A university group that studies how people respond to a machine's gaze and posture needs a life-size animatronic bust of a woman, from crown to pelvis, without arms or legs. It plays scripted movements and takes live commands, indoors, for hours at a time, with people standing close. It should read as a human figure and openly as a machine. Black braided cords, 7 mm thick, serve as hair. They run from the crown to the breastbone and must not hold the head back.

The left shoulder should look finished and have screw points for a dummy arm to come. The right one may stay open to view. Part of the chest front should come off by hand.

The figure hangs from the group's stand, behind the pelvis, and runs on its existing supply. If power fails, or someone presses the stop, the body must not fall from a lean. The group repairs the figures itself, so every drive must be replaceable with hand tools.

A small prototype workshop builds them. It will make no moulds or dies for this number, and one person assembles each figure.

| Target | Value |
|---|---|
| Yearly volume | 3 |
| Height, upright with hair | 1,000 mm at most |
| Width | 400 mm at most; pelvis 250 mm |
| Mass | 10 kg at most |
| Powered axes | 12: waist 3, neck 3, shoulder lift 2, eyes 2, lids, jaw |
| Waist | ±12° forward and sideways, ±25° turn |
| Neck | ±50° turn, ±20° nod, ±15° tilt |
| Eyes | ±25° sideways, ±12° up and down |
| Lids, jaw, each shoulder | 35°, 10°, 15° of travel |
| Supply | 6 V, 40 A |
| Stand | flange 80 mm square, four M6 on a 60 mm square |
| Loss of power | no fall from any lean in range |

---

## What a leaning body asks for

The waist is the hard joint. I allow 8 kg in all, of which about 5.8 kg stands above the waist joint. That weight tips the body with about 19 N m per radian of lean, so at 15° it pulls with 19 × 0.262 = 5.0 N m. Small servos have no brakes, and a bare servo waist would fall when the power goes.

The head is the next load. Taking 1.2 kg with its centre a cautious 80 mm from the neck pivots gives 1.2 × 9.81 × 0.08 = 0.94 N m. A shoulder of about 0.5 kg at 120 mm needs 0.6 N m.

## Tilt below, turn above

The three waist axes can be stacked either way. With the turn at the bottom, the four tilt servos turn too. The case of a roll servo reaches 92 mm out and 20 mm behind the axis. Turned 25°, its rear side would lie 62 × tan 25° + 20 ÷ cos 25° = 51 mm back at the pelvis plate's edge, 62 mm out, and so cut into the plate, whose face is at 48 mm. So the tilt comes first, with its servos fixed in the pelvic wings, and the turn sits above it. The tilt rods and springs then never twist with the chest.

The tilt joint is a universal joint: two stainless yokes, a brass ring and a brass cross block on 4 mm hardened pins. The ring's faces are coned at 17° and lie along the yokes' faces as end stops.

## Springs that hold the body up

A brake on each axis would hold the lean but not bring the body back, and would need room in the pelvis. Four tension springs, from the pelvis to a steel plate under the chest, give 32 N m per radian against the weight's 19. At 15° the surplus is (32 − 19) × 0.262 = 3.4 N m toward upright, and an estimated 2.2 N m in the weakest direction. Two M6 trim bolts set where the limp body rests.

The springs' 2.8 mm wire is about 1,900 MPa strong and takes only about half of that, 950 MPa, in repeated bending. Loops as wide as the coils would see an estimated 1,130 MPa in two leans at once. So the end coils draw in to loops 14 mm across, or 11.2 mm at the wire's middle. At the hardest pull in range, about 220 N, these bend with 16 × 220 × 11.2 ÷ (π × 2.8³) = 572 MPa. With a factor of 1.23 for the wire's curve and 36 MPa of plain tension, that makes 740 MPa; on the end stops, at 235 N, it is about 800. The small loops are also shorter, which leaves room for the drawn-in coils, so the springs' length and pull stay the same.

The servos now hold that surplus, 3.6 N m at most. One 4 N m servo, worked at a third of stall through the least pitch ratio of 2.06, gives 2.7 N m, which is too little. Two give 5.5 N m in pitch and, at 2.27, 6 N m in roll. One of each pair holds position and the other is given the same current, so they don't fight.

The pitch rods are 207 mm between balls. A bare M3 rod, 2.4 mm at its core, buckles at π² × 205,000 × 1.63 ÷ 207² = 77 N, while a stalled servo pushes 4 ÷ 0.018 = 222 N, and nearer 300 N at the end of its travel, where the crank stands at a slant. A stainless tube of 4 × 0.4 mm over the rod raises the limit to about 400 N. The short roll rods, 76 mm between balls, stand 77 × (207 ÷ 76)² = 571 N and need none.

## Turning chest and head

Both turning joints use a hollow aluminium spindle in two thin bearings, 6806 at the waist and 6804 at the neck, with module 1.5 gears. The waist's 40:20 gears give 4 ÷ 3 × 2 = 2.7 N m, rated at 2.6, which mainly has to overcome friction and inertia. The neck's 30:20 is rated at 1.5 N m. A printed guard keeps fingers out of the waist gears.

Nod and tilt cross in a milled gimbal ring at the skull base, with a servo on one side of each axis and a small flanged bearing on the other. Direct drive gives 1.5 N m against 0.94, so no linkage is needed. A limp head lands on rubber bumpers just past its range.

Each shoulder swings on a servo horn behind and a bearing in front. It is rated at 1 N m against 0.6 and rests on a pin when limp.

## A face that looks at people

The 26 mm eyes sit 66 mm apart in a tilting cradle. A servo for each eye would let them converge, but adds a thirteenth axis. One micro servo turns both through a tie bar, a second tilts the cradle and a third moves both lids. The fourth swings the jaw 12°, which moves the chin about 19 mm.

Links and eyes run on shoulder screws in reamed holes with 0.05 mm of play, because slack here shows as a wandering gaze.

## Frame and skin for three a year

Moulded shells are out at this volume. Torso shells are sintered nylon with a 3 mm wall. Face pieces are printed resin with a 2 mm wall, for finer relief, and the fixed ones meet at seams of about 0.8 mm. Both are sanded and painted.

Front panels could each bolt to the metal frame, but every one would then need long brackets of its own. Instead one black nylon rib cage carries cups for all their bosses. The breast panels hold on three magnets each and peel off by hand. The left shoulder carries a fixed ball whose cap holds five spare screws for an arm.

The chest frame is laser-cut aluminium: 4 mm front and back plates on 10 mm decks, thick enough for M4 threads in their edges. The springs' holders and the pelvis plate are laser-cut steel. Round joint parts are turned, then drilled in jigs.

The stand's four M6 clinch nuts sit in the 5 mm pelvis plate. The weight hangs 53 mm in front of the flange, and a full forward lean adds 5 N m: (78 × 0.053 + 5.0) ÷ 0.06 ÷ 2 = 76 N a bolt.

## Power and leads

Fourteen bought serial servos draw 5 × 3.2 + 3 × 2.3 + 2 × 1.8 + 4 × 0.7 = 29.3 A if all stall. The inlet has a 30 A fuse beside it. The stop button drops a relay that feeds the servos, while the controller stays on. After a reset it reads each position and ramps from there.

Eight leads cross the waist. They are clamped in nylon at both ends and hang in one loop behind the column. The head's lead runs up through the 12 mm bore of the neck column.

## Building and opening it

The wings go on the pelvis plate with servos and rods fitted. The column is built on the bench, where its pins can be reached, then dropped in. Springs, chest frame, neck and head follow. The skull halves and shells go on last, after every plug is in, so they are also the first things off. The hair is clamped at the breastbone with free bows behind the head.

## Check against the brief

- **Volume, 3:** met; no piece needs a mould or die.
- **Height:** met, about 910 mm over the hair.
- **Width:** met with the body upright, 362 mm at rest and about 372 mm with both shoulders raised; pelvis 226 mm.
- **Mass:** to be tested; estimated at 8 kg.
- **Axes:** met, 12.
- **Waist:** met, ±15° both ways and ±30° turn.
- **Neck:** ±60°, ±25° and ±20° in the joints; to be tested with the hair on.
- **Eyes:** met, ±30° and ±15°.
- **Lids, jaw, shoulders:** met, 40°, 12° and 20°.
- **Supply:** met, 29.3 A at 6 V.
- **Stand:** met, M6 on 60 mm; the nearest screw heads clear an 80 mm flange by only 1.5 mm.
- **Loss of power:** open until the springs have passed their life test; they balance the body while all four hold, with an estimated 2.2 N m toward upright from the worst full lean, or 1.8 N m if they are 5% off. How far the body returns against the friction of limp servos is to be tested.
- **Repair with hand tools:** not met yet. Every servo is held by screws, but a tilt servo comes out only with its wing, and the waist's turning servo has little room to drop clear of the springs' upper plate: its case needs 26.7 mm and has 26, so that plate's arms must be reshaped before release.
- **Hours of running:** to be tested for heat in the servos.
- **People close:** open; the waist gears have a guard, but the bare waist joint, neck and right shoulder can still pinch, and need covers or tested force limits before release.
- **Scripts and live commands:** open; a USB-C socket leads to the controller, whose program is still to be written.
- **One assembler:** to be tested, above all hooking on the springs, which sit stretched by 20 and 24 mm.
- **Left shoulder and chest front:** met for the finished look and the chest, where both breast panels peel off; five arm screws wait in the cap, but what they may carry is still to be worked out.

The weak spots are known. The spring loops see an estimated 560 MPa in a full lean and 740 MPa in two leans at once, which is 22% below half their wire's strength. A broken loop would still throw the body off balance beside people, so the springs must pass a life test before release. All servos stalled come within 1 A of the 30 A fuses and relay, so a cap on their total current has to be set. The paired servos depend on software to share load, and what it does when one fails is still to be settled. No arm's weight has been allowed for at the left shoulder. The drive there has 1 − 0.6 = 0.4 N m to spare, so the heaviest arm that it, the screws and the waist springs can carry must be worked out before one is fitted.

design.py (build123d, millimetres) builds the pieces and their assembly, and ends with product, the parts list, where each made piece names the folder of its shop programs. Part 1 of 5:

FILE: design.py
"""Life-size animatronic bust: twelve servo axes under printed shells."""
import math
from bisect import bisect
from collections import namedtuple
from functools import cache
from itertools import accumulate

from build123d import *


# ---------------------------------------------------------------- skin sizes
# Rows, one where the outline turns: z, half width, front y, y of the widest line, back y, fullness in front, fullness behind (2 is an ellipse).
TORSO_ROWS = [
    (255, 94, -70, -4, 58, 2.5, 2.3),
    (295, 102, -83, -4, 66, 2.6, 2.3),
    (340, 112, -91, -4, 75, 2.6, 2.3),
    (390, 122, -93, -4, 84, 2.6, 2.3),
    (435, 131, -90, -6, 90, 2.7, 2.3),
    (478, 137, -85, -14, 93, 3.0, 2.3),
    (510, 145, -80, -26, 93, 3.2, 2.3),
    (542, 159, -75, -30, 91, 3.0, 2.1),
    (575, 154, -68, -18, 87, 2.7, 2.1),
    (605, 134, -57, 0, 81, 2.6, 2.2),
    (628, 108, -39, 10, 74, 2.6, 2.3),
    (648, 78, -18, 16, 65, 2.5, 2.3),
    (668, 44, 2, 22, 54, 2.0, 2.0),
]
BREAST = (69, 420, 40, 9)  # x, z, how far it stands forward and outward
BREAST_REACH = (70, 68, 104, 56)  # inward, outward, up, down
COLLARBONE = (578, 0.22, 12, 5)  # z at the middle, rise per mm outward, half height, how far it stands out
# The head's sizes count from the neck gimbal's centre.
HEAD_ROWS = [
    (-41, 9, -85, -76, -66, 2.0, 2.0),
    (-38, 18, -92, -72, -50, 2.1, 2.0),
    (-30, 28, -96, -66, -10, 2.2, 2.0),
    (-16, 39, -96, -60, 50, 2.2, 2.1),
    (0, 51, -95, -52, 79, 2.2, 2.3),
    (20, 61, -93, -46, 87, 2.4, 2.4),
    (42, 67, -93, -44, 89, 2.7, 2.4),
    (62, 68, -94, -42, 88, 2.8, 2.4),
    (82, 69, -96, -40, 84, 2.6, 2.4),
    (102, 69, -94, -40, 76, 2.7, 2.4),
    (118, 67, -91, -38, 62, 2.7, 2.3),
    (129, 56, -85, -34, 42, 2.5, 2.2),
    (136, 34, -68, -30, 14, 2.2, 2.1),
    (138, 10, -42, -30, -18, 2.0, 2.0),
]
NOSE_ROWS = [(4, 0, 9), (9, 1, 9), (14, 6, 9), (19, 12, 9), (24, 14, 9), (32, 11, 8), (44, 5, 7), (56, 1, 7), (70, 0, 8)]  # z, height, half width
LIP_ROWS = [(-27, 0), (-21, -1), (-16, 0.5), (-12, 3), (-8, 2.5), (-5, 1), (-2, 2.5), (1, 3), (5, 1.5), (12, 0)]  # z, height
MOUTH_Z, MOUTH_HALF = -5, 23
FACE_SWELLS = [  # x, z, half width, half height, how far it stands out, slant in degrees
    (12, 19, 6, 6, 6, 0),  # wing of the nose
    (21, 60, 11, 10, -6, 10),  # hollow beside the bridge
    (42, 61, 17, 9, -3, 15),  # eye socket
    (33, 56, 13, 8, 3, 10),  # lids
    (36, 76, 22, 8, 2, 8),  # brow
    (40, 35, 18, 13, 3, 20),  # cheekbone
    (40, 2, 13, 16, -1, 0),  # hollow of the cheek
    (24, -5, 5, 5, -1, 0),  # corner of the mouth
    (0, -29, 15, 8, 1, 0),  # chin
]

# ---------------------------------------------------------------- torso shells
# Outlines of the left side; a list within an outline is a smooth curve. Seen from the front they are (x, z), from the side (y, z), from above (x, y).
SHELL = 3  # wall
CAGE_SKIN = (4.5, 7)  # how deep the rib cage's two faces lie under the skin
SIDE_SEAM = (-47, -44)  # y where the front panels end and the back covers begin
TOP_SEAM = (2, 4)  # the same on top of the shoulders
COLLAR_PLATE = [[(16, 571), (45, 572), (76, 577), (104, 583)], (104, 604), [(100, 607), (80, 605), (63, 603)], [(63, 603), (63, 614), (72, 626), (86, 635)], (86, 665), (16, 665)]
NECK_OPENING = [(0, -110), (17, -110), [(17, -74), (30, -60), (45, -39), (49, -10), (46, 16), (30, 42), (0, 51)]]
BAND_TOP = [(14, 565), (45, 566), (76, 570), (96, 574)]
BAND_FOOT = [(142, 510), (118, 527), (80, 534), (45, 532), (22, 530)]
CHEST_BAND = [BAND_TOP, (96, 580), (104, 582), (104, 576), [(112, 577), (132, 558), (158, 542)], (165, 530), BAND_FOOT, (14, 550)]
BREAST_PANEL = [[(23, 526), (45, 528), (80, 529), (118, 522), (126, 517)], (129, 520), (134, 516), (131, 513), (150, 496), (150, 372), [(116, 370), (92, 357), (65, 353), (38, 359), (2, 376)], (2, 420), (4, 476), (15, 476), (23, 496)]
RIB_PANEL = [[(31, 358), (45, 353), (65, 349), (92, 353), (118, 366)], (118, 292), (84, 292), (85, 280), (77, 280), (76, 293), (39, 294), (36, 335)]
XIPHOID_PLATE = [(0, 372), (23, 361), (24, 321), (0, 331)]  # the small plate under the breastbone
BACK_FOOT, ARMHOLE_X = 294, 86
BACK_NOTCH = (27, 338)  # half width and top of the way of the waist's leads
ARMHOLE = [(-70, 506), [(-44, 506), (-30, 522), (10, 528), (44, 556), (54, 600), (50, 680)], (-70, 680)]
RIB_CAGE = [(0, 336), (30, 336), (44, 300), (120, 300), (150, 490), (150, 532), (128, 552), (108, 572), (101, 580), (101, 600), (50, 608), (30, 590), (14, 574), (0, 568)]
CAGE_WINDOW = [[(48, 392), (80, 380), (108, 402), (110, 470), (88, 494), (50, 480), (42, 430), (48, 392)]]
CAGE_POSTS = [(28, 492), (26, 398)]
SEAT_D, SEAT_DEPTH, SEAT_FLOOR = 9, 10, 2.5  # a panel's boss stands in a cup of the cage
SEAT_GRIP, COLLAR_HOLE = 6, (56, 602)
FACED_SEATS = {"Collar plate": [(96, 589), (40, 581)], "Chest band": [(103, 567), (23, 554), (131, 524)]}
HIDDEN_SEATS = {"Rib panel": [(48, 336), (52, 310), (82, 332)], "Xiphoid plate": [(12, 348)], "Sternum socket": [(0, 492), (0, 530)]}  # screwed from behind
MAGNET_SEATS = [(44, 514), (104, 508), (14, 440)]  # of the breast panel
CUP_FLARE, FINGER_NOTCH = 10, (440, 18)  # degrees, so that the breast panel can be peeled off; z and width of the notch behind its edge
TAIL_ROOTS, TAIL_LEAN = [(x, -70, 333) for x in (-26, -12, 2)], 22  # the ferrules of the strands that hang loose lean forward, to keep them off the springs
STRAND_END = (9, 9, 1)  # the bright caps on the two short strands: across, long, floor
BACK_POSTS = [(58, 345), (58, 500)]
SOCKET_FRONT = [(0, 479), (13, 479), (20, 497), (19, 528), (11, 549), (0, 549)]
SOCKET_SIDE = [(-85, 479), (-71, 549), (-77, 549), (-98, 520), (-111, 496), (-106, 479)]
SOCKET_FACET = [(9, -106, 479), (20, -111, 496), (13, -101, 479)]  # corners of the bevel on each side of its point
SOCKET_POCKET = (15, 492, -108.5)  # half width, floor z, front y
STRAND_CLAMP, CLAMP_RIB, CLAMP_SCREW_X = (39, 8, 2.5), (29, 3, 1.5), 17.3  # the strap across the strands, and its rib
THROAT_ROWS = [(590, 5, -72, 1), (606, 14, -64, 4), (626, 19, -54, 8), (651, 19, -51, 8)]  # z, half width, y of the ridge, how far the edges fall back
THROAT_SLOTS, THROAT_SLOT = [620, 627, 634], (10, 11, 1.6, 35)  # z of each; x, length, width, slant

# ---------------------------------------------------------------- face
FACE_WALL, SEAM, BAND_PROUD = 2, 0.8, 0.6
MASK_EDGE = -43  # y where the white face ends
CHEEK_SEAM = [(0, 46), (7, 45), (15, 42), (26, 39), (42, 40), (58, 41), (76, 41)]
LIP_SEAM = [(0, 12), (5, 11), (11, 7), (18, 3.5), (24, 1)]
MOUTH_LINE = [(0, -5.5), (8, -4.5), (16, -4.5), (24, -4)]
BAND_SEAM = [(0, 122), (29, 118), (50, 114), (62, 110), (76, 105)]
TEMPLE_SEAM = [(-58, 78), (-66, 100), (-72, 110)]
SKULL_SEAM = [(-44, 84), (-55, 105), (-63, 120), (-75, 131)]
JAW_LINE = [(MASK_EDGE, 42), (-47, 16), (-55, 0), (-64, -13), (-76, -29)]
FOREHEAD_NOTCH = [(0, 75), (10, 75), (23, 78), (30, 122)]
EYE_OPENING = [[(19, 55), (25, 61), (35, 64), (45, 63.5), (51, 62)], [(51, 62), (44, 57), (33, 54), (19, 55)]]
LID_FOLD, LID_FOLD_PROUD = [[(18, 55), (24, 63), (35, 66.5), (46, 66), (55, 63.5)], (46, 59)], 0.8  # the fold of the upper lid
BAND_HOLES = [(22, 126), (63, 112)]
CHEEK_SLOTS, CHEEK_SLOT = [(-68.5, 1), (-68.5, -4)], (5, 1.2, -25)  # y, z; length, width, slant
CHEEK_STEP, CHEEK_STEP_PROUD = [(-40, 34), (-57, 31), (-63, 15), (-50, 9), (-40, 9)], 0.8  # the raised field along the jaw's edge
LIP_RING = (-10, 5, 3)  # z, outside, inside
INSERT_FRONT = [(0, 79), (11, 79), [(11, 79), (18, 83), (22, 89)], [(22, 89), (19, 97), (18.5, 107), (19.5, 118)], (0, 118)]
INSERT_SIDE = [(-88, 79), (-92, 84), (-93, 90), (-90, 98), (-87.5, 108), (-87, 118)]
INSERT_SLOT = (13, 96.5, 5)  # x, lower end, width
INSERT_SCREWS, INSERT_SEAT, INSERT_FLANGE = [(22, z) for z in (99, 105, 111)], -83, (25.5, 96, 114, 1.5)  # half width, from z, to z, thickness
EAR_OUTLINE = [(0, 54), (-1, 76), (8, 85), (19, 89), (26, 81), (25, 67), (19, 54), (11, 44), (3, 44)]  # along the ear, z
EAR_ROOT, EAR_FLARE, EAR_SEAT_X = (72, -47), 24, 70
EAR_RINGS = [(-0.8, 0.84, (12, 66)), (0, 0.95, (12, 66)), (1.8, 1, (12, 66)), (4.5, 0.95, (10, 66)), (12, 0.55, (6, 62))]  # depth, size, centre
EAR_HOLLOWS = [[(-1.5, 0.64, (17, 81)), (1.2, 0.52, (18, 81)), (2.6, 0.25, (16, 78))], [(-1.5, 0.42, (4, 58)), (0.4, 0.32, (5, 60)), (1.2, 0.15, (6, 63))]]  # inside the helix, and behind the tragus
EAR_SCREW, EAR_PEG, EAR_BOSS = (-35, 66), (-35, 58), (6, 5)  # y, z; y, z; across, long
FACE_BOSSES = {"Brow": [(34, 100), (53, 80)], "Cheek": [(20, 24), (44, 24), (34, 8)], "Upper lip": [(9, 2)], "Forehead band": [(12, 125)]}
CHIN_BOSS, CHIN_SEAT = (6, -22), -82
SKULL_FOOT = [(MASK_EDGE + SEAM, 42), (-41, 26), (10, 14), (95, -2)]
SKULL_WALL, SKULL_POSTS = 2.5, [(-8, 100), (30, 84)]  # y, z
FERRULES = [((33, -54, 135), 45, 0), ((47, -50, 129), 45, 10), ((57, -32, 124), 35, 50), ((22, -34, 139), 45, 0), ((40, -20, 134), 55, 0)]  # seat, lean backward, lean outward
FERRULE_D, FERRULE_H, FERRULE_BORE, FERRULE_THREAD, FERRULE_STUB = 11, 13, 7.2, 4, 7
FERRULE_FLOOR, FERRULE_RELIEF, HAIR_D = 4, 1.5, 7
CROWN_CLIPS, CLIP_SIZE = [((19, -62, 137), 0), ((39, -66, 132), 0), ((54, -60, 127), 5)], (10, 8, 17)  # seat, lean outward

# ---------------------------------------------------------------- pelvis and waist
RIM = [(63, 40, 184, 4), (68, 35, 194, 4), (84, 28, 198, 4), (98, 14, 194, 5), (107, -4, 175, 6), (105, -22, 148, 6), (92, -32, 122, 7), (70, -37, 100, 9), (42, -38, 75, 8), (10, -36, 47, 8)]  # x, y, z, radius
ISCHIUM = [(82, -20, 100, 10), (61, -11, 51, 12), (50, -5, 19, 12), (33, -6, 10, 12), (15, -21, 24, 9), (11, -35, 46, 7)]
ILIUM_ROOTS = [(56, 46, 150), (62, 44, 176), (72, 36, 176), (88, 16, 174), (96, 4, 160), (92, 3, 130), (82, 3, 102)]  # where the blade runs in from each rim point
WING_FACE = (1, [(23, 56), (60, 50), (82, 88), (98, 135), (103, 182), (23, 182)])  # y, outline
WING_BACK = [(23, 58), (52, 58), (62, 110), (66, 182), (23, 182)]
WING_BULGE = [(95, 24, 129), (95, 24, 175)]  # behind the roll servo
WING_WALL, PUBIS_GAP = 4, 2
LEAD_NOTCH, PLUG_WAY = (4.5, 3), 10.5  # wide and deep, along the end of a servo's pocket; the tunnels that pass a lead with its plug
LEAD_TUNNELS = {"pitch": [(54, 0, 63), (31, 28, 113)], "roll": [(84, 13, 117), (44, 26, 118)]}  # from under a servo to the inside of the bowl
PUBIS_BLOCK, PUBIS_TILT, PUBIS_SCREW_X = (14, 17, 20), 30, 7
WING_SCREWS = [(45, 68), (50, 104), (52, 140)]
PELVIS_Y, PELVIS_T = 48, 5  # the pelvis plate
PELVIS_TOP, PELVIS_SHOULDER = 186, 173
PELVIS_PLATE = [(0, 55), (52, 55), (62, 110), (62, PELVIS_SHOULDER), (32, PELVIS_SHOULDER, 2), (26, PELVIS_TOP, 2), (0, PELVIS_TOP)]
STAND_SQUARE, STAND_Z = 60, 100  # four M6 on a 60 mm square take the stand
FUSE_HOLDER, INLET, DATA_SOCKET, RESET_BUTTON, STOP_BUTTON = (45, 157), (21, 161), (-2, 161), (-20, 161), (-44, 158)
BARREL_D, BARREL_PITCH = 12, 0.75  # the thread of the fuse holder, the reset button and the data socket
INLET_PINS, FUSE_BODY, FUSE_TABS = 11, 34, (17, 6)  # pitch circle; behind the panel; the side tab's depth, and each tab's length
ANGLE_LEG, ANGLE_T, ANGLE_W = 70, 8, 44
ANGLE_SCREWS, SINK_D = [(x, z) for x in (-13, 13) for z in (94, 132)], 11.4  # countersunk M5, so that the stand bears flat
WAIST_Z = 183  # the universal joint's centre
YOKE_D, YOKE_H, YOKE_GAP, YOKE_BORE = 36, 20, 10, 10
CROSS_BLOCK, CROSS_H = 14, 8  # it carries the inner ends of the pins, so that each is in double shear
LUG_W, LUG_IN, LUG_OUT = 9, CROSS_BLOCK / 2 + 0.1, 12
YOKE_PCD, YOKE_SINK, YOKE_SINK_D = 25, 8, 7.5
RING_D, RING_T, RING_HOLE = 40, 11, 24.3
WAIST_STOP = 17  # degrees: the ring's faces are coned so, and lie along the yokes' faces at the end of each tilt
CROSS_PIN, THROUGH_PIN, CROSS_FIT, SNAP_WIRE = (4, 16), 36, 0.02, 2.5  # the pins slide in, and a snap ring DIN 7993 A40 keeps them
YOKE_BASE = YOKE_GAP + YOKE_H
BLUE_Z, BLUE_T = WAIST_Z + YOKE_BASE, 10
BLUE_PLATE = [(0, -22), (20, -22), (37, -6), (37, 6), (20, 22), (0, 22)]
CRANK = 18
CRANK_SET, ROD_SLEEVE = {"pitch": 5, "roll": 0}, (4, 0.4, 159)  # degrees above level; the tube that keeps a pitch rod from buckling: outside, wall, long
PITCH_SHAFT, PITCH_ROD_X, PITCH_LEVER = (-14, 82), 8, 60  # y and z of the front servos' shafts
ROLL_SHAFT, ROLL_ROD_X = (10, 142), 42
LEVER_T, LEVER_R, LEVER_NOSE, LEVER_PCD = 10, 25, 6, 42
ROD_END = dict(ball=7.94, wide=6, collar=2, collar_d=5, eye=12, eye_wide=4.5, long=21, shank=6.5, flats=7, thread=10)  # female rod end M3
ROD_REACH = ROD_END["wide"] / 2 + ROD_END["collar"]  # from a ball's centre to the face that it is bolted on
# Four tension springs carry the leaning body: together they give 32 N m/rad about the waist joint, against 19 of its weight.
# They pull up to 235 N; their loops stay under 570 MPa in a full lean, 750 in two at once and 800 on the stops, where none goes slack.
# The end coils draw in to small loops, which bend less than loops as wide as the coils. Each is open by 5.5, so that it hooks on.
Spring = namedtuple("Spring", "wire outer coils free loop")  # coils: the working ones, counted at full width; loop: its outside
SPRINGS = {"Front spring": Spring(2.8, 22, 16, 75, 14), "Rear spring": Spring(2.8, 28, 11, 70, 14)}
SPIDER_EYES = {"Front spring": (58, -54), "Rear spring": (68, 68)}  # x and y of the upper ends
FRONT_HOOK, REAR_HOOK = (38, -35, 177.5), (44, 181)  # the eye of a trim bolt, which can be set 5 up or down; x and z of an eye of the pelvis plate
HOOK_HOLE, HOOK_SINK, HOOK_TAB, SPRING_ROOM = 5, 8, 12, 4  # that eye is countersunk on both sides, so that the loop bears in its middle
EyeBolt = namedtuple("EyeBolt", "d long hole section")  # closed round eyes
ANCHOR, TRIM_BOLT = EyeBolt(5, 10, 6, 3), EyeBolt(6, 30, 8, 4)
SPIDER_T, SPIDER_HUB, ARM_ROOT, ARM_TIP = 5, 32, 36, 13
FORK = [(0, -19), (18, -19, 6), (34, -46, 7), (49, -36, 7), (19, 6, 10), (19, 19, 8), (0, 19)]  # the pitch rods swing between its arms
FORK_PIN_X = 15

# ---------------------------------------------------------------- servos and yaw joints
Servo = namedtuple("Servo", "long wide ears ear_t pitch across hole up down near collar collar_h spline stack horn_t")
STANDARD = Servo(40.4, 20, 54.5, 2.5, 49.5, 10, 4.4, 10, 26.7, 10.1, 13, 1.6, 5.9, 18, 3.5)  # 25-tooth spline
MICRO = Servo(22.8, 12.2, 32.3, 2.5, 27.8, 0, 2.3, 6.8, 15.9, 6.1, 11.6, 4, 4.8, 15, 3)  # 21-tooth spline
DISC_D, DISC_PCD, MICRO_ARM = 20, 14, 14
MODULE, GEAR_W, BACKLASH, PINION_TEETH = 1.5, 8, 0.1, 20
PINION_PILOT = 1.5  # how far the pinion reaches over the rim of the horn, which centres it
Yaw = namedtuple("Yaw", "journal outer seat body bore lip teeth circlip groove lug back")
WAIST = Yaw(30, 42, 33, 36, 16, 40, 40, 1.5, 28.6, 5, 3.5)  # bearings 6806, circlip DIN 471
NECK = Yaw(20, 32, 23, 30, 12, 30, 30, 1.2, 19, 4, 2.6)  # bearings 6804
BEARING_W, BEARING_SPAN, HOUSING_WALL, HOUSING_LIP, FLANGE_T, FLANGE_W = 7, 38, 3, 2, 5, 8
JOURNAL_FIT, JOURNAL_SLIP = 0.01, -0.02  # k5 under the bearing at the shoulder; g6 from there to the end
SPRING_PIN, SPRING_PIN_WALL = (3, 10), (0.6, 0.36)  # ISO 8752, in holes drilled to its size; its wall and its slot
LEAD_IN = 0.3  # the chamfer at a reamed hole
PIVOT, PIVOT_SEAT = (3, 10, 4), {"metal": 9.99, "nylon": 10.04}  # flanged bearing F623: pressed into metal (N7), bonded into nylon
PIVOT_FLANGE, SPACER_L, SPACER_D = (11.5, 1), 1, 6  # the flange, and the shim that the inner ring is screwed on
PIVOT_GAP = PIVOT_FLANGE[1] + SPACER_L

# ---------------------------------------------------------------- chest frame
FRONT_Y, BACK_Y, PLATE_T, DECK_T, DECK_HALF = -45, 40, 4, 10, 62
FLOOR_Z, DECK_Z = 320, 520  # undersides of the floor and the neck deck
DECK_SCREW_X = 27
WEB_Z, WEB_T, WEB_SCREWS = (384, 444), 8, (394, 434)
FRONT_PLATE = [(0, FLOOR_Z), (64, FLOOR_Z), (72, 400), (72, 540), (68, 593), (45, 598), (0, 598)]
BACK_PLATE = [(0, FLOOR_Z), (66, FLOOR_Z), (72, 400), (72, 545), (54, 613), (0, 613)]
FRONT_WINDOWS = [[(12, 340), (54, 340), (58, 386), (12, 386)], [(12, 412), (60, 412), (60, 478), (12, 478)]]
BACK_WINDOWS = [[(12, 338), (46, 338), (46, 372), (12, 372)], [(10, 476), (46, 476), (46, 512), (10, 512)]]
UPPER_PLUGS, WAIST_PLUGS = {"left shoulder": -33, "neck yaw": -21, "head": -5, "right shoulder": 33}, ["waist yaw", "left roll", "left pitch", "right pitch", "right roll"]
WAIST_PLUG_X, PLUG_PITCH, PLUG_ROW = -4, 10, 43
SUPPLY_TERMINAL, TERMINAL_PITCH, STOP_PLUG, DATA_PLUG = (-28, -39), 9.52, (42, -14), (49, 12, 5)  # on the board, from its centre
BOARD_SIZE, BOARD_R, BOARD_T, BOARD_Z, BOARD_HOLES, STANDOFF = (100, 96), 3, 1.6, 424, (92, 88), 8
FLAT_LEAD, TRUNK_LEAD, SLEEVED_LEAD, SUPPLY_CORE, ROUND_LEAD = 1.3, 2, 2.4, 3.6, 3.5  # two flat leads' thicknesses; the others' diameters
# The eight leads that cross the waist lie side by side in two nylon saddles, each under a cleat, and leave them backward through a rounded mouth.
CLEAT_AT, CLEAT_W, CLEAT_T, CLEAT_SCREW, CLEAT_BITE = {"chest": (71, 328), "pelvis": (59, 198)}, 50, 7, 21, 0.4  # y and z of the leads' middle
CLEAT_GRIP, CLEAT_MOUTH, CLEAT_FLARE, LEAD_BEND = 10, 10, 4, 12  # lengths of the grooves and of the mouth, how far each lip opens, and the leads' least radius
SADDLE_T, SADDLE_FOOT, SADDLE_SCREW_Z = 10, 4, {"chest": 334, "pelvis": 181}
CLEAT_WAYS = {"plus": (15, SUPPLY_CORE), "minus": (10, SUPPLY_CORE), "left roll": (5.6, SLEEVED_LEAD), "left pitch": (2, SLEEVED_LEAD), "right pitch": (-1.6, SLEEVED_LEAD),
              "right roll": (-5.2, SLEEVED_LEAD), "data": (-9.5, ROUND_LEAD), "stop": (-14.5, ROUND_LEAD)}  # x, lead
WAIST_WHEEL_Z = FLOOR_Z - STANDARD.stack - GEAR_W
LEVER_Z = WAIST_WHEEL_Z - LEVER_T
SPIDER_Z = LEVER_Z - SPIDER_T
NECK_WHEEL_Z, NECK_HUB = DECK_Z + DECK_T + STANDARD.stack, (34, 10)

# ---------------------------------------------------------------- shoulders
SHOULDER = (38, 590)  # x, z of the lift axis
SHOULDER_STOP = (62, 587)  # x, z of the pin that the collar link rests on without power
BALL, BALL_R, BALL_WALL = (158, -12, 584), 38, 3
BALL_BOSS = (31, 17, 2)  # ring outside, recess, how far it stands out
BOSS_WAY = Vector(-2, -12, 1).normalized()
BALL_SEAM, BALL_CUT, CAP_R, CAP_END, BALL_GRIP = 1, 32, 50, 45, 6  # x from the ball's centre
BALL_SCREWS, CAP_SCREWS = [(-29, 9), (-20, 25), (29, -9), (20, -25)], [(-11, 7), (-7, -11), (11, -7), (7, 11)]  # y, z from the centre
BALL_SLIT, BALL_TAB = (12, 3, 20), ((-8, -2), (-29, -25), (-34, -22))  # from x, wide, above z; the tab under the seam
ARM_SCREWS = [(-24, 20), (-13, 22), (-25, -6), (-19, -25), (-8, -28)]  # y, z; they wait in the cap for an arm, and the ball, which carries none, is fixed on its stub
STUB_D, STUB_END, STUB_SCREW = 22, 124, 6
CUP_ROWS = [(104, 22), (124, 31)]  # x, radius of the socket round the ball
CUP_HOLE = (121, 583, 4)  # x, z, across
CUP_LIP = [(118, 594), (142, 592), (154, 580), (158, 564), (158, 530), (118, 530)]  # it reaches under and behind the ball
KNUCKLE, KNUCKLE_D, KNUCKLE_H, KNUCKLE_FLOOR, KNUCKLE_CUP = (116, 626), 25, 10, 3, 10
LINK_T = 6
COLLAR_LINK = [(28, 581, 8), (46, 581, 20), (66, 593, 20), (90, 614, 20), (126, 618, 7), (126, 634, 7), (108, 634, 20), (89, 622, 20), (64, 602, 20), (44, 599, 20), (28, 599, 8)]
YOKE_ARM, YOKE_ARM_T = [(27, 579), (50, 579), (112, 572), (112, 598), (50, 601), (27, 601)], 8
YOKE_POST, YOKE_POST_Y = [(106, 598), (119, 598), (121, 612), (133, 622), (135, 642), (122, 642), (106, 633)], 14
HAIR_EYE, HAIR_EYE_BORE, EYE_WAY = (103, -8, 646), 18, Vector(-2, -9, -4).normalized()
GUARD_FRONT = [(110, 588), (125, 591), (136, 608), (140, 640), (138, 653), (120, 653), (121, 641), (130, 636), (131, 621), (123, 612), (109, 606)]
GUARD_ARCH = [[(-58, 586), (-56, 617), (-43, 640), (-20, 648)], (14, 648), (22, 640), (19, 637), (14, 642), [(-20, 642), (-39, 634), (-49, 615), (-52, 586)]]
GUARD_SCREWS = [(129, -14), (129, 6)]
BLADE = [(136, 30, 650), (142, 42, 646), (140, 58, 660), (124, 42, 666), (116, 62, 672), (102, 62, 670), (90, 46, 650), (76, 62, 652), (124, 34, 646), (128, 58, 644), (141, 48, 630), (137, 32, 632)]  # corners of the left shoulder blade
BLADE_EYE = ((136, 34, 664), (-2, 3, -1), 18, 11)  # its face's centre, the way in, outside, recess
BLADE_HOLES = [(108, 56, 665), (117, 55, 665)]  # the floors of two small holes in its top
BLADE_SCREWS, BLADE_RIB = [(114, 626), (128, 627)], (117.3, 124.7)

# ---------------------------------------------------------------- neck
NECK_Y, HEAD_Z = -8, 740
HEAD_POSE = dict(yaw=-5, pitch=6, roll=-6)
WELL_Z, WELL_WALL, WELL_SCREW = 614, 2.5, (11, 590)
WELL = [(0, -47), (22, -47), [(37, -41), (45, -12), (42, 15), (27, 39), (0, 47)]]
WELL_TOP = [(-50, 616), (-10, 646), (20, 659), (52, 662)]
THROAT_SCREW = (7, -40)
COLLAR_Z, COLLAR_H, COLLAR_D, COLUMN_TOP = 662, 28, 44, 674
SPIGOT_D, SPIGOT_L, SPIGOT_FIT = 29, 14, 0.02  # the column's end, in the collar's H7 bore
COLLAR_BORE, COLLAR_SLOT, COLLAR_SLOT_DEPTH, COLLAR_EDGE = 26, 13, 17, 2  # the way of the head's lead
NECK_YOKE_T, NECK_YOKE_SCREWS, NECK_YOKE_PINS, COLLAR_ROOF = 20, (-9, 3), [(-3, 6), (-3, -6)], 6
GIMBAL_IN, GIMBAL_WALL, GIMBAL_H = (27, 20), 6, 14
BUMPER, BUMPER_STEM = (8, 4), (3, 4)  # across, long; the gimbal ring lands on them just past the neck's range
PITCH_BUMPER, ROLL_BUMPER, ROLL_LUG_T = (-3, 15.5), (19, -23.5, 21), 7  # x and z on the yoke; x, y and z under the front bulkhead's lugs

# ---------------------------------------------------------------- inside the head
SIDE_X, SIDE_T, FRAME_TAB = 38, 3, 3
SIDE_PLATE = [(-42, 12), (10, 14), (52, 20), (52, 84), (30, 108), (-42, 112)]
SIDE_WINDOW = [(18, 30), (38, 30), (38, 70), (18, 70)]
HEAD_SPACERS = [(14, 100), (42, 82)]
FRONT_BULK, REAR_BULK_T = (-36, -28), 8
BULK_SCREWS = {"front": (16, 25), "rear": (26, 40)}
FRONT_BULKHEAD = [(0, -9), (9, -7), (SIDE_X, 11), (SIDE_X, 30), (14, 30), (10, 14), (0, 14)]
REAR_BULKHEAD = [(0, -20), (15, -20), (16, 10), (SIDE_X, 21), (SIDE_X, 45), (0, 45)]
FRAME_Y, FRAME_T = -64, 3
FACE_FRAME = [(0, -2), (30, -2), (40, 6), (50, 22), (57, 42), (60, 80), (58, 104), (42, 118), (18, 128), (0, 128)]
FRAME_OPENING = [(0, 12), (13, 12), (13, 30), (38, 30), (38, 39), (48, 43), (48, 72), (40, 86), (0, 86)]
FRAME_SCREWS = [(-36, 104), (-36, 93), (-37, 36)]
EYE_X, EYE_Y, EYE_Z, EYE_R = 33, -74, 58, 13
IRIS_D, PUPIL_D, EYE_FLAT, EYE_BACK = 12, 4, 9, 3
LID_GAP, LID_T, LID_EDGE, LID_SPAN, LID_HALF = 0.5, 1, 17, 83, 11
LID_BAR = (-2, 6, 18)  # front y, rear y and top z, from the eyes' axis
TONGUE, PLAY, EYE_PIN, RUNNING_FIT = 7, 0.3, (3, 30), 0.05
LEVER_PIN, LEVER_BOSS = (8, 20), 7  # how far behind and above or below the eye axis the links pull; the length of their bosses
FACE_LINK, LINK_W, FACE_LINK_T, LINK_X = 45, 5.8, 2.5, 32
PIVOT_SCREW, EYE_AXLE, PIVOT_INSERT = (2.5, 3, 3), 6, (3, 4)  # shoulder across, shoulder long, M2 thread long; the shoulder of an eye's screw; the M2 insert
CARRIER_BAR, CARRIER_SCREWS = (4, 12), (48, 64)
HEAD_BOARD, HEAD_BOARD_Z, HEAD_BOARD_HOLES, HEAD_BOARD_POST = (64, 34), 60, [(23, 4), (-23, 4)], 3  # on the back of the eye carrier
HEAD_PLUGS, HEAD_PLUG_PITCH, HEAD_PLUG_ROW, TRUNK_PLUG = ["jaw", "neck pitch", "eye pitch", "lids", "eye yaw", "neck roll"], 10, -13, (0, 9)
JAW_HINGE, JAW_PIN, JAW_BRANCH_T = (-20, 22), (6, 34), 4
JAW_BRANCH = [(-27, 29), (-16, 30), (9, 39), (11, 31), (-14, 15), (-35, 3), (-41, 11)]
JAW_BOW = [(46, -36, 9, 3), (27, -60, -11, 4), (15, -79, -21, 4)]


# ---------------------------------------------------------------- modelling helpers
X, Y, Z = Vector(1, 0, 0), Vector(0, 1, 0), Vector(0, 0, 1)
SIDES = {"Left": 1, "Right": -1}
PITCH = {2: 0.4, 3: 0.5, 4: 0.7, 5: 0.8, 6: 1.0}  # ISO metric coarse
CLEAR = {2.2: 2.5, 2.5: 2.8, 2.9: 3.2, 3: 3.4, 4: 4.5, 5: 5.5, 6: 6.6}
PILOT = {2.2: 1.8, 2.9: 2.4, 3.9: 3.2}  # for thread-forming screws
CUT = Mode.SUBTRACT
Bore = namedtuple("Bore", "at along d depth kind through", defaults=("drill", False))  # kind: drill, sink, eye, tap, ream, or lead for a second lead-in


def sin(angle):
    return math.sin(math.radians(angle))


def cos(angle):
    return math.cos(math.radians(angle))


def aim(at, z, x=None):
    """A place at a point, with its z axis and, if it matters, its x axis."""
    return Plane(origin=at, x_dir=x, z_dir=z).location


def spot(place, point=(0, 0, 0)):
    return (place * Pos(*point)).position


def way(place, direction=Z):
    return spot(place, direction) - place.position


def both(points):
    """Points of the left side and their twins on the right."""
    return [(s * p[0], *p[1:]) for p in points for s in ((1, -1) if p[0] else (1,))]


def circle_of(diameter, count, start=0):
    return [(diameter / 2 * cos(start + k * 360 / count), diameter / 2 * sin(start + k * 360 / count)) for k in range(count)]


def shifted(curve, du=0, dv=0):
    return [(u + du, v + dv) for u, v in curve]


def across(curve):
    """A curve that starts on the centre line, carried on to the right."""
    return [(-u, v) for u, v in curve[:0:-1]] + curve


def whole(half):
    """The outline whose left half is given, from the centre line round to the centre line."""
    twin = [[(-u, v) for u, v in p[::-1]] if isinstance(p, list) else (-p[0], *p[1:]) for p in half[::-1]]
    return [p for p in half + twin if isinstance(p, list) or p[0] or p is half[0] and half[1][1] != p[1] or p is half[-1] and half[-2][1] != p[1]]


def outline(points, radius=0):
    """A sketch through corner points and smooth curves, with its corners rounded; a third number is that corner's own radius."""
    runs = [p if isinstance(p, list) else [p[:2]] for p in points]
    with BuildSketch() as sketch:
        with BuildLine():
            for this, following in zip(runs, runs[1:] + runs[:1]):
                if len(this) > 1:
                    closed = this[0] == this[-1]
                    Spline(*this[:len(this) - closed], periodic=closed)
                if math.dist(this[-1], following[0]) > 1e-6:
                    Line(this[-1], following[0])
        make_face()
        for corner in (p for p in points if isinstance(p, tuple) and (radius or len(p) > 2)):
            fillet(sketch.vertices().sort_by_distance((*corner[:2], 0))[0], corner[2] if len(corner) > 2 else radius)
    return sketch.sketch


def prism(axis, points, start, end, mode=Mode.ADD, radius=0):
    """Extrudes an outline along x, y or z, from start to end."""
    plane, direction = {"x": (Plane.YZ.offset(start), X), "y": (Plane.XZ.offset(-start), Y), "z": (Plane.XY.offset(start), Z)}[axis]
    extrude(plane * outline(points, radius), amount=end - start, dir=direction, mode=mode)


def block(xs, ys, zs, mode=Mode.ADD):
    with Locations(Pos(*(sum(span) / 2 for span in (xs, ys, zs)))):
        Box(*(abs(b - a) for a, b in (xs, ys, zs)), mode=mode)


def rounds(points, along, d, length, mode=Mode.ADD):
    """Bosses or holes that start at the points."""
    with Locations(*[aim(p, along) for p in points]):
        Cylinder(d / 2, length, align=(Align.CENTER, Align.CENTER, Align.MIN), mode=mode)


def countersink(hole):
    """The diameter of a hole's countersink or lead-in."""
    return {"sink": SINK_D, "eye": HOOK_SINK, **dict.fromkeys(("ream", "lead"), round(hole.d + 2 * LEAD_IN, 1))}.get(hole.kind, 0)


def pin_hole(at, along, depth=SPRING_PIN[1] / 2 + 0.5, through=False):
    return Bore(at, along, SPRING_PIN[0], depth, "drill", through)


def bore(table):
    """Drilled, countersunk, reamed and tapped holes; a blind thread is drilled three pitches deeper."""
    for hole in table:
        rounds([hole.at], hole.along, hole.d, hole.depth, CUT)
        if r := countersink(hole) / 2:
            with Locations(aim(hole.at, hole.along)):
                Cone(r, 0, r, align=(Align.CENTER, Align.CENTER, Align.MIN), mode=CUT)
        if not hole.through:
            core, depth = (hole.d - PITCH[hole.d], hole.depth + 3 * PITCH[hole.d]) if hole.kind == "tap" else (hole.d, hole.depth)
            rounds([hole.at], hole.along, core, depth, CUT)
            with Locations(aim(Vector(hole.at) + hole.along * depth, hole.along)):
                Cone(core / 2, 0, 0.3 * core, align=(Align.CENTER, Align.CENTER, Align.MIN), mode=CUT)


def turned(profile):
    """Revolves a profile of (radius, z) about z."""
    revolve(Plane.XZ * outline(profile), Axis.Z)


def strut(nodes, sides=6):
    """A faceted bar through nodes (x, y, z, radius)."""
    points, sections, flat = [Vector(n[:3]) for n in nodes], [], Y
    for k, node in enumerate(nodes):
        heading = ((points[min(k + 1, len(nodes) - 1)] - points[k]) if k < len(nodes) - 1 else points[k] - points[k - 1]).normalized()
        heading = (heading + (points[k] - points[k - 1]).normalized()).normalized() if k else heading
        flat = (flat - heading * flat.dot(heading)).normalized()
        sections.append(Plane(points[k], flat, heading) * outline(circle_of(2 * node[3], sides, 180 / sides)))
    loft(sections, ruled=True)


def mirrored(part):
    with BuildPart() as twin:
        mirror(part, about=Plane.YZ)
    return twin.part


# ---------------------------------------------------------------- skin
def smooth(knots, rows):
    """A natural cubic spline through rows of numbers; it gives the row at any place between the knots."""
    steps = [b - a for a, b in zip(knots, knots[1:])]
    bends = [[0.0] * len(rows[0]) for _ in rows]
    for _ in range(30):
        for k in range(1, len(rows) - 1):
            g, h = steps[k - 1], steps[k]
            bends[k] = [(6 * ((c - b) / h - (b - a) / g) - g * p - h * q) / (2 * (g + h)) for a, b, c, p, q in zip(*rows[k - 1:k + 2], bends[k - 1], bends[k + 1])]

    def row(s):
        k = min(max(bisect(knots, s) - 1, 0), len(steps) - 1)
        t = min(max((s - knots[k]) / steps[k], 0), 1)
        u = 1 - t
        return [u * a + t * b + ((u ** 3 - u) * p + (t ** 3 - t) * q) * steps[k] ** 2 / 6 for a, b, p, q in zip(rows[k], rows[k + 1], bends[k], bends[k + 1])]
    return row


def run(rows):
    """Each row's distance from the first, along the skin."""
    return [0, *accumulate(math.hypot(b[0] - a[0], b[1] - a[1], b[2] - a[2]) for a, b in zip(rows, rows[1:]))]


TORSO, HEAD = smooth(run(TORSO_ROWS), TORSO_ROWS), smooth(run(HEAD_ROWS), HEAD_ROWS)
NOSE, LIPS = (smooth([r[0] for r in rows], [r[1:] for r in rows]) for rows in (NOSE_ROWS, LIP_ROWS))


def on_section(row, angle):
    """The point of a row's section at this angle from the front."""
    z, half, front, widest, back, full_front, full_back = row
    depth, n = (widest - front, full_front) if cos(angle) > 0 else (back - widest, full_back)
    r = (abs(sin(angle)) ** n + abs(cos(angle)) ** n) ** (-1 / n)
    return half * r * sin(angle), widest - depth * r * cos(angle), z


def fade(t):
    """0 below 0, 1 above 1, and a soft step between."""
    t = min(max(t, 0), 1)
    return t ** 3 * (10 - 15 * t + 6 * t * t)


def torso_point(angle, s):
    x, y, z = on_section(TORSO(s), angle)
    dx, dz = math.hypot(x, 4) - BREAST[0], z - BREAST[1]
    inward, outward, up, down = BREAST_REACH
    dome = 1 - (dx / (inward + (outward - inward) * fade(0.5 + dx / 90))) ** 2 - (dz / (down + (up - down) * fade(0.35 + dz / 110))) ** 2
    crisp = 8 - 5 * fade(0.3 + dz / 90)  # it meets the chest in a fold below and in a long blend above
    dome = math.log1p(math.exp(crisp * dome)) / crisp * fade(0.2 + cos(angle) * 1.6)
    level, rise, half, height = COLLARBONE
    bone = height * math.exp(-((z - level - rise * math.hypot(x, 10)) / half) ** 2) * fade(cos(angle) * 2)
    return x + BREAST[3] * dome * x / BREAST[0], y - BREAST[2] * dome - bone, z


def head_point(angle, s, detail=1):
    x, y, z = on_section(HEAD(s), angle)
    height, half = NOSE(z)
    out = height * math.exp(-abs(x / half) ** 2.2 / 1.4)
    for cx, cz, wide, high, swell, slant in FACE_SWELLS:
        for dx in (x - cx, -x - cx):
            out += swell * math.exp(-((dx * cos(slant) + (z - cz) * sin(slant)) / wide) ** 2 - (((z - cz) * cos(slant) - dx * sin(slant)) / high) ** 2)
    taper = math.exp(-(x / MOUTH_HALF) ** 2)  # the lips thin toward the corners
    out += detail * LIPS(MOUTH_Z + (z - MOUTH_Z) / (0.35 + 0.65 * taper))[0] * math.exp(-abs(x / (MOUTH_HALF - 4)) ** 3)
    return x, y - out * fade(cos(angle) * 2.5), z


Skin = namedtuple("Skin", "point row length")
BODY, FACE = Skin(torso_point, TORSO, run(TORSO_ROWS)[-1]), Skin(head_point, HEAD, run(HEAD_ROWS)[-1])


def solve(rising, value, low, high):
    for _ in range(30):
        middle = (low + high) / 2
        low, high = (middle, high) if rising(middle) < value else (low, middle)
    return low


def level(skin, z):
    return solve(lambda s: skin.row(s)[0], z, 0, skin.length)


def normal(skin, angle, s):
    """Points out of the skin; it is taken over a few millimetres, so that an inner face doesn't fold under fine relief."""
    around = Vector(skin.point(angle + 2, s)) - Vector(skin.point(angle - 2, s))
    upward = Vector(skin.point(angle, min(s + 3, skin.length))) - Vector(skin.point(angle, max(s - 3, 0)))
    return around.cross(upward).normalized()


def tangent(skin, z, x=None, y=None, behind=False):
    """The plane that touches the skin at height z: at this x in front or behind, or at this y on the left."""
    s = level(skin, z)
    if x is None:
        angle = solve(lambda a: skin.point(a, s)[1], y, 40, 180)
    elif x == 0:  # on the centre line
        angle = 180 if behind else 0
    else:
        angle = solve(lambda a: skin.point(a, s)[0], x, *((270, 90) if behind else (-80, 80)))
    return Plane(skin.point(angle, s), z_dir=normal(skin, angle, s))


@cache
def wall(skin, angles, heights, depths, step):
    """A stretch of skin as a solid, between two depths under it; step is (degrees, mm) between its sections' points."""
    low, high = (level(skin, z) for z in heights)
    columns, rows = round((angles[1] - angles[0]) / step[0]), round((high - low) / step[1])
    grid = [[(angles[0] + (angles[1] - angles[0]) * i / columns, low + (high - low) * k / rows) for i in range(columns + 1)] for k in range(rows + 1)]
    grid = [[(Vector(skin.point(*p)), normal(skin, *p)) for p in line] for line in grid]
    outer, inner = (Face.make_surface_from_array_of_points([[p - n * depth for p, n in line] for line in grid], tol=0.08, min_deg=3) for depth in depths)
    return Solid(Shell([outer, inner, *(Face.make_surface_from_curves(a, b) for a, b in zip(outer.edges(), inner.edges()))])).fix()


def boss(touch, thickness, end, d, axis=Y, depth=0):
    """A boss from the middle of a wall, where the plane touches the skin, to the coordinate end along the axis."""
    foot = touch.origin + axis * (end - touch.origin.dot(axis))
    with BuildPart() as post:
        rounds([foot], touch.origin - foot, d, (touch.origin - foot).length + 20)
        rounds([touch.offset(-depth - thickness / 2).origin], touch.z_dir, 100, 50, CUT)
    return post.part


# ---------------------------------------------------------------- torso shells
def seat(x, z):
    """Where a panel's boss bears on the rib cage."""
    return Vector(x, round(tangent(BODY, z, x).origin.Y + SEAT_DEPTH + abs(x) / 16), z)


def panel_bosses(points):
    add([boss(tangent(BODY, z, x), SHELL, seat(x, z).Y, SEAT_D) for x, z in points])


def faced_seats(points):
    panel_bosses(points)
    rounds([seat(*p) for p in points], -Y, CLEAR[2.2], 30, CUT)
    rounds([seat(*p) - Y * SEAT_GRIP for p in points], -Y, 4.6, 30, CUT)


def insert_seats(points):
    rounds([seat(*p) for p in points], -Y, 4, 6.5, CUT)


def front_panel(points, heights, widest=100):
    """Cuts a left front panel from the skin."""
    add(wall(BODY, (-3, widest), heights, (0, SHELL), (2.5, 5)))
    prism("y", points, -160, SIDE_SEAM[0], Mode.INTERSECT)


@cache
def make_left_collar_plate():
    with BuildPart() as plate:
        add(wall(BODY, (-3, 110), (562, 667), (0, SHELL), (3, 5)))
        prism("y", COLLAR_PLATE, -160, TOP_SEAM[0], Mode.INTERSECT)
        prism("z", whole(NECK_OPENING), 560, 680, CUT)
        faced_seats(FACED_SEATS["Collar plate"])
        rounds([(COLLAR_HOLE[0], -40, COLLAR_HOLE[1])], -Y, 2.5, 30, CUT)
    return plate.part


@cache
def make_left_chest_band():
    with BuildPart() as band:
        front_panel(CHEST_BAND, (498, 590))
        faced_seats(FACED_SEATS["Chest band"])
    return band.part


@cache
def make_left_breast_panel():
    with BuildPart() as panel:
        front_panel(BREAST_PANEL, (344, 538))
        panel_bosses(MAGNET_SEATS)
        rounds([seat(*p) for p in MAGNET_SEATS], -Y, 6.2, 3, CUT)
    return panel.part


@cache
def make_left_rib_panel():
    with BuildPart() as panel:
        front_panel(RIB_PANEL, (272, 374))
        panel_bosses(HIDDEN_SEATS["Rib panel"])
        insert_seats(HIDDEN_SEATS["Rib panel"])
        rounds([(80, SIDE_SEAM[0] + 5, 286)], -Y, 2, 30, CUT)  # eye in the tab
    return panel.part


def make_xiphoid_plate():
    with BuildPart() as plate:
        add(wall(BODY, (-22, 22), (314, 380), (0, SHELL), (2, 4)))
        prism("y", whole(XIPHOID_PLATE), -160, 0, Mode.INTERSECT)
        panel_bosses(both(HIDDEN_SEATS["Xiphoid plate"]))
        insert_seats(both(HIDDEN_SEATS["Xiphoid plate"]))
    return plate.part


@cache
def make_left_back_cover():
    with BuildPart() as cover:
        add(wall(BODY, (40, 184), (BACK_FOOT - 8, 667), (0, SHELL), (4, 8)))
        block((1, 200), (SIDE_SEAM[1], 120), (BACK_FOOT, 665), Mode.INTERSECT)
        prism("x", ARMHOLE, ARMHOLE_X, 200, CUT)
        prism("y", [(0, BACK_FOOT - 1), (BACK_NOTCH[0], BACK_FOOT - 1), (*BACK_NOTCH, 2), (0, BACK_NOTCH[1])], BACK_Y, 120, CUT)
        block((0, ARMHOLE_X + 1), (-60, TOP_SEAM[1]), (560, 680), CUT)
        prism("z", whole(NECK_OPENING), 600, 680, CUT)
        feet = [Vector(x, BACK_Y + PLATE_T, z) for x, z in BACK_POSTS]
        add([boss(tangent(BODY, z, x, behind=True), SHELL, BACK_Y + PLATE_T, 13) for x, z in BACK_POSTS])
        rounds(feet, Y, CLEAR[4], 60, CUT)
        rounds([p + Y * 4 for p in feet], Y, 8, 60, CUT)
        rounds([(100, SIDE_SEAM[1], FINGER_NOTCH[0])], X, FINGER_NOTCH[1], 50, CUT)
    return cover.part


TAIL_PLACES = [aim(root, (0, -sin(TAIL_LEAN), -cos(TAIL_LEAN))) for root in TAIL_ROOTS]

def make_rib_cage():
    faced = both([p for points in FACED_SEATS.values() for p in points])
    hidden = both([p for points in HIDDEN_SEATS.values() for p in points])
    magnets = both(MAGNET_SEATS)
    with BuildPart() as cage:
        add(wall(BODY, (-92, 92), (292, 616), CAGE_SKIN, (2.5, 6)))
        prism("y", whole(RIB_CAGE), -160, SIDE_SEAM[1] + 1, Mode.INTERSECT)
        for side in SIDES.values():
            prism("y", [[(side * x, z) for x, z in CAGE_WINDOW[0]]], -160, 0, CUT)
        thick = CAGE_SKIN[1] - CAGE_SKIN[0]
        add([boss(tangent(BODY, z, x), thick, seat(x, z).Y + floor, SEAT_D + more, depth=CAGE_SKIN[0]) for points, floor, more in ((faced, 8, 4.5), (hidden, SEAT_FLOOR, 4.5), (magnets, 5, 8)) for x, z in points])
        add([boss(tangent(BODY, z, x), thick, FRONT_Y - PLATE_T, 13, depth=CAGE_SKIN[0]) for x, z in both(CAGE_POSTS)])
        rounds([seat(*p) for p in faced + hidden], -Y, SEAT_D + 0.6, 30, CUT)
        with Locations(*[aim(seat(*p), -Y) for p in magnets]):
            Cone(SEAT_D / 2 + 0.3, SEAT_D / 2 + 0.3 + 20 * sin(CUP_FLARE), 20 * cos(CUP_FLARE), align=(Align.CENTER, Align.CENTER, Align.MIN), mode=CUT)
        rounds([seat(*p) for p in faced], Y, PILOT[2.2], 20, CUT)
        rounds([seat(*p) for p in hidden], Y, CLEAR[3], 20, CUT)
        rounds([seat(*p) for p in magnets], Y, 6.2, 3, CUT)
        feet = [Vector(x, FRONT_Y - PLATE_T, z) for x, z in both(CAGE_POSTS)]
        rounds(feet, -Y, CLEAR[4], 90, CUT)
        rounds([p - Y * 4 for p in feet], -Y, 8, 90, CUT)
        for x, y, z in TAIL_ROOTS:
            block((x - 3, x + 3), (tangent(BODY, z + 5, x).origin.Y + sum(CAGE_SKIN) / 2, y), (z + 2, z + 8))
        ferrule_seats(TAIL_PLACES)
    return cage.part


SOCKET_SLOPE = [Vector(0, *p) for p in SOCKET_SIDE[3:5]]
CLAMP_PLACE = aim((SOCKET_SLOPE[0] + SOCKET_SLOPE[1]) / 2, X.cross(SOCKET_SLOPE[0] - SOCKET_SLOPE[1]), X)


def make_sternum_socket():
    half, floor, front = SOCKET_POCKET
    seats = [seat(*p) for p in HIDDEN_SEATS["Sternum socket"]]
    with BuildPart() as socket:
        prism("y", whole(SOCKET_FRONT), -120, -60)
        prism("x", SOCKET_SIDE, -30, 30, Mode.INTERSECT)
        for side in SIDES.values():
            a, b, c = (Vector(side * x, y, z) for x, y, z in SOCKET_FACET)
            split(bisect_by=Plane(a, z_dir=(b - a).cross(c - a) * side), keep=Keep.TOP)
        (y0, z0), (y1, z1) = SOCKET_SIDE[:2]
        prism("x", [(y0 - 4, floor), (y1 - 3, z1 + 1), (front, z1 + 1), (front, floor)], -half, half, CUT)  # the strands end here
        add(wall(BODY, (-20, 20), (z0 - 10, z1 + 10), (CAGE_SKIN[0] - 0.5, 20), (2.5, 6)), mode=CUT)  # its back follows the rib cage
        rounds(seats, -Y, SEAT_D, 10)
        insert_seats(HIDDEN_SEATS["Sternum socket"])
        rounds([spot(CLAMP_PLACE, p) for p in both([(CLAMP_SCREW_X, 0, 0)])], way(CLAMP_PLACE, -Z), PILOT[2.2], 8, CUT)
    return socket.part


def make_strand_clamp():
    (long, wide, thick), (rib_long, rib_wide, rib_high) = STRAND_CLAMP, CLAMP_RIB
    with BuildPart() as clamp:
        with BuildSketch():
            RectangleRounded(long, wide, 2)
            with Locations(*both([(CLAMP_SCREW_X, 0)])):
                Circle(CLEAR[2.2] / 2, mode=CUT)
        extrude(amount=thick)
        prism("x", [(-rib_wide / 2, 0), (-rib_wide / 2, -rib_high, 1), (rib_wide / 2, -rib_high, 1), (rib_wide / 2, 0)], -rib_long / 2, rib_long / 2)
    return clamp.part


def make_throat_plate():
    x, long, wide, slant = THROAT_SLOT
    with BuildPart() as plate:
        loft([Plane.XY.offset(z) * outline([[(-half, y + fall), (-half / 2, y + fall / 3), (0, y), (half / 2, y + fall / 3), (half, y + fall)],
                                            [(half, y + fall + 2.5), (half / 2, y + fall / 3 + 2.5), (0, y + 2.5), (-half / 2, y + fall / 3 + 2.5), (-half, y + fall + 2.5)]]) for z, half, y, fall in THROAT_ROWS])
        for side in SIDES.values():
            with BuildSketch(Plane.XZ.offset(40)):
                with Locations(*[(side * x, z) for z in THROAT_SLOTS]):
                    SlotOverall(long, wide, rotation=side * slant)
            extrude(amount=30, mode=CUT)
        foot = WELL_Z + WELL_WALL
        prism("x", [(-57, 617), (-54, 624), (-38, 626), (-38, foot), (-49, foot), (-49, 612), (-59, 612)], -3, 3)  # bracket
        block((-11, 11), (-45, -36), (foot, foot + 9))
        rounds([(sx, sy, foot) for sx, sy in both([THROAT_SCREW])], Z, PILOT[2.9], 8, CUT)
    return plate.part


def make_neck_well():
    x, z = WELL_SCREW
    with BuildPart() as well:
        prism("z", whole(WELL), WELL_Z, 670)
        inner = [[(u * 0.94, v * 0.94) for u, v in p] if isinstance(p, list) else (p[0], p[1] - 1) for p in WELL]
        prism("z", whole(inner), WELL_Z + WELL_WALL, 670, CUT)
        prism("x", [WELL_TOP, (52, 680), (-50, 680)], -60, 60, CUT)
        front, back, top = FRONT_Y - PLATE_T, BACK_Y + PLATE_T, FRONT_PLATE[-1][1]
        prism("x", [(front - 3, z - 5), (front, z - 5), (front, top), (front + 5, top), (front + 5, WELL_Z + 1), (front + 2, WELL_Z + 1), (front + 2, top + 8), (front - 3, top + 4)], -x - 5, x + 5)  # tabs on the chest plates
        block((-x - 5, x + 5), (back, back + 3), (z - 5, WELL_Z + 1))
        rounds([(sx, -60, z) for sx in (x, -x)], Y, CLEAR[3], 120, CUT)
        rounds([(0, NECK_Y, WELL_Z)], Z, NECK.body + 4, WELL_WALL, CUT)
        rounds([(sx, sy, WELL_Z) for sx, sy in both([THROAT_SCREW])], Z, CLEAR[2.9], WELL_WALL, CUT)
    return well.part


# ---------------------------------------------------------------- face and skull
def face_wall(angles, heights):
    add(wall(FACE, angles, heights, (0, FACE_WALL), (2, 2)))


def face_bosses(points, end=FRAME_Y):
    add([boss(tangent(FACE, z, x), FACE_WALL, end, 6) for x, z in points])
    rounds([(x, end, z) for x, z in points], -Y, PILOT[2.2], 7.5, CUT)


@cache
def make_left_brow():
    gap = SEAM / 2
    with BuildPart() as brow:
        face_wall((-4, 96), (34, 126))
        with BuildPart():
            add(wall(FACE, (6, 60), (48, 74), (-LID_FOLD_PROUD, FACE_WALL / 2), (2, 2)))
            prism("y", LID_FOLD, -130, -70, Mode.INTERSECT)
        prism("y", [shifted(CHEEK_SEAM, gap, gap), shifted(BAND_SEAM, gap, -gap)[::-1]], -130, MASK_EDGE, Mode.INTERSECT)
        temple = shifted(TEMPLE_SEAM, -gap, -gap)
        prism("x", [temple, (temple[-1][0], 130), (0, 130), (0, temple[0][1])], 40, 90, CUT)
        prism("y", whole(FOREHEAD_NOTCH + [(0, FOREHEAD_NOTCH[-1][1])]), -130, -60, CUT)
        prism("y", EYE_OPENING, -130, -70, CUT)
        with Locations((EYE_X, EYE_Y, EYE_Z)):
            Sphere(EYE_R + 2 * LID_GAP + LID_T, mode=CUT)
        face_bosses(FACE_BOSSES["Brow"])
    return brow.part


@cache
def make_left_cheek():
    gap = SEAM / 2
    lip = shifted(LIP_SEAM, gap, gap)
    with BuildPart() as cheek:
        face_wall((-4, 104), (-36, 50))
        with BuildPart():
            add(wall(FACE, (56, 102), (4, 40), (-CHEEK_STEP_PROUD, FACE_WALL / 2), (3, 4)))
            prism("x", CHEEK_STEP, 30, 90, Mode.INTERSECT)
        prism("y", [shifted(CHEEK_SEAM, gap, -gap), (76, -40), (lip[-1][0], -40), lip[::-1]], -130, 0, Mode.INTERSECT)
        prism("x", [JAW_LINE, (JAW_LINE[-1][0], -45), (10, -45), (10, 55), (MASK_EDGE, 55)], -5, 90, CUT)
        with BuildSketch(Plane.YZ.offset(30)):
            with Locations(*CHEEK_SLOTS):
                SlotOverall(*CHEEK_SLOT)
        extrude(amount=30, mode=CUT)
        face_bosses(FACE_BOSSES["Cheek"])
    return cheek.part


def make_upper_lip():
    gap = SEAM / 2
    with BuildPart() as lip:
        face_wall((-44, 44), (-10, 17))
        prism("y", [across([(x - gap * bool(x), z - gap) for x, z in LIP_SEAM]), across([(x - gap * bool(x), z + gap) for x, z in MOUTH_LINE])[::-1]], -130, 0, Mode.INTERSECT)
        face_bosses(both(FACE_BOSSES["Upper lip"]))
    return lip.part


def make_chin():
    mouth = across([(x - SEAM / 2 * bool(x), z - SEAM / 4) for x, z in MOUTH_LINE])
    z, outside, inside = LIP_RING
    with BuildPart() as chin:
        bottom, _, front, widest, back = HEAD_ROWS[0][:5]
        face_wall((-100, 100), (bottom, 0))
        rounds([(0, widest, bottom - 0.2)], Z, back - front + 1, FACE_WALL + 0.6)  # closes the point of the chin
        prism("y", [mouth, (mouth[-1][0], -50), (mouth[0][0], -50)], -130, JAW_LINE[-1][0] - 2, Mode.INTERSECT)
        with Locations(tangent(FACE, z, 0).location):
            Torus((outside + inside) / 4, (outside - inside) / 3)
        face_bosses(both([CHIN_BOSS]), CHIN_SEAT)
    return chin.part


def make_forehead_band():
    gap = SEAM / 2
    seam, temple = across(shifted(BAND_SEAM[:-1], 0, gap)), shifted(TEMPLE_SEAM, gap, gap)
    with BuildPart() as band:
        add(wall(FACE, (-96, 96), (72, 135), (-BAND_PROUD, FACE_WALL), (3, 3)))
        prism("x", [(-120, 108), (-76, 108), temple[::-1], (MASK_EDGE, temple[0][1]), SKULL_SEAM, (SKULL_SEAM[-1][0], 140), (-120, 140)], -90, 90, Mode.INTERSECT)
        prism("y", [seam, (seam[-1][0] + 3, 104), (seam[0][0] - 3, 104)], -130, temple[-1][0] + 1, CUT)
        rounds([(x, -55, z) for x, z in both(BAND_HOLES)], -Y, 2, 50, CUT)
        face_bosses(both(FACE_BOSSES["Forehead band"]))
    return band.part


def make_forehead_insert():
    (x, low, wide), (half, foot, top, thick) = INSERT_SLOT, INSERT_FLANGE
    with BuildPart() as insert:
        prism("y", whole(INSERT_FRONT), -100, INSERT_SEAT)
        prism("x", [INSERT_SIDE, (INSERT_SEAT, INSERT_SIDE[-1][1]), (INSERT_SEAT, foot), [(-87, 94), (-89, 87), (-85, INSERT_SIDE[0][1])]], -30, 30, Mode.INTERSECT)
        block((-half, half), (INSERT_SEAT - thick, INSERT_SEAT), (foot, top))
        with BuildSketch(Plane.XZ.offset(70)):
            with Locations((x, low + 10), (-x, low + 10)):
                SlotOverall(19, wide, rotation=90)
        extrude(amount=30, mode=CUT)
        rounds([(sx, INSERT_SEAT, z) for sx, z in both(INSERT_SCREWS)], -Y, CLEAR[2.2], 2, CUT)
    return insert.part


@cache
def make_left_ear():
    plane = Plane((*EAR_ROOT, 0), x_dir=(sin(EAR_FLARE), cos(EAR_FLARE), 0), z_dir=(cos(EAR_FLARE), -sin(EAR_FLARE), 0))

    def ring(depth, size, centre):
        points = [(centre[0] + (u - centre[0]) * size, centre[1] + (v - centre[1]) * size) for u, v in EAR_OUTLINE]
        return plane.offset(-depth) * outline([points + points[:1]])
    with BuildPart() as ear:
        loft([ring(*r) for r in EAR_RINGS], ruled=True)
        for hollow in EAR_HOLLOWS:
            loft([ring(*r) for r in hollow], mode=CUT)
        split(bisect_by=Plane.YZ.offset(EAR_SEAT_X), keep=Keep.TOP)
        rounds([(EAR_SEAT_X, *EAR_PEG)], -X, 3, 4)
        rounds([(EAR_SEAT_X, *EAR_SCREW)], -X, *EAR_BOSS)
        rounds([(EAR_SEAT_X - EAR_BOSS[1], *EAR_SCREW)], X, PILOT[2.2], 7, CUT)
    return ear.part


def ferrule_places(side=1):
    return [aim((side * x, y, z), (side * sin(out), cos(out) * sin(back), cos(out) * cos(back))) for (x, y, z), back, out in FERRULES]


def clip_places(side=1):
    return [Pos(side * x, y, z) * Rot(Y=side * out) for (x, y, z), out in CROWN_CLIPS]
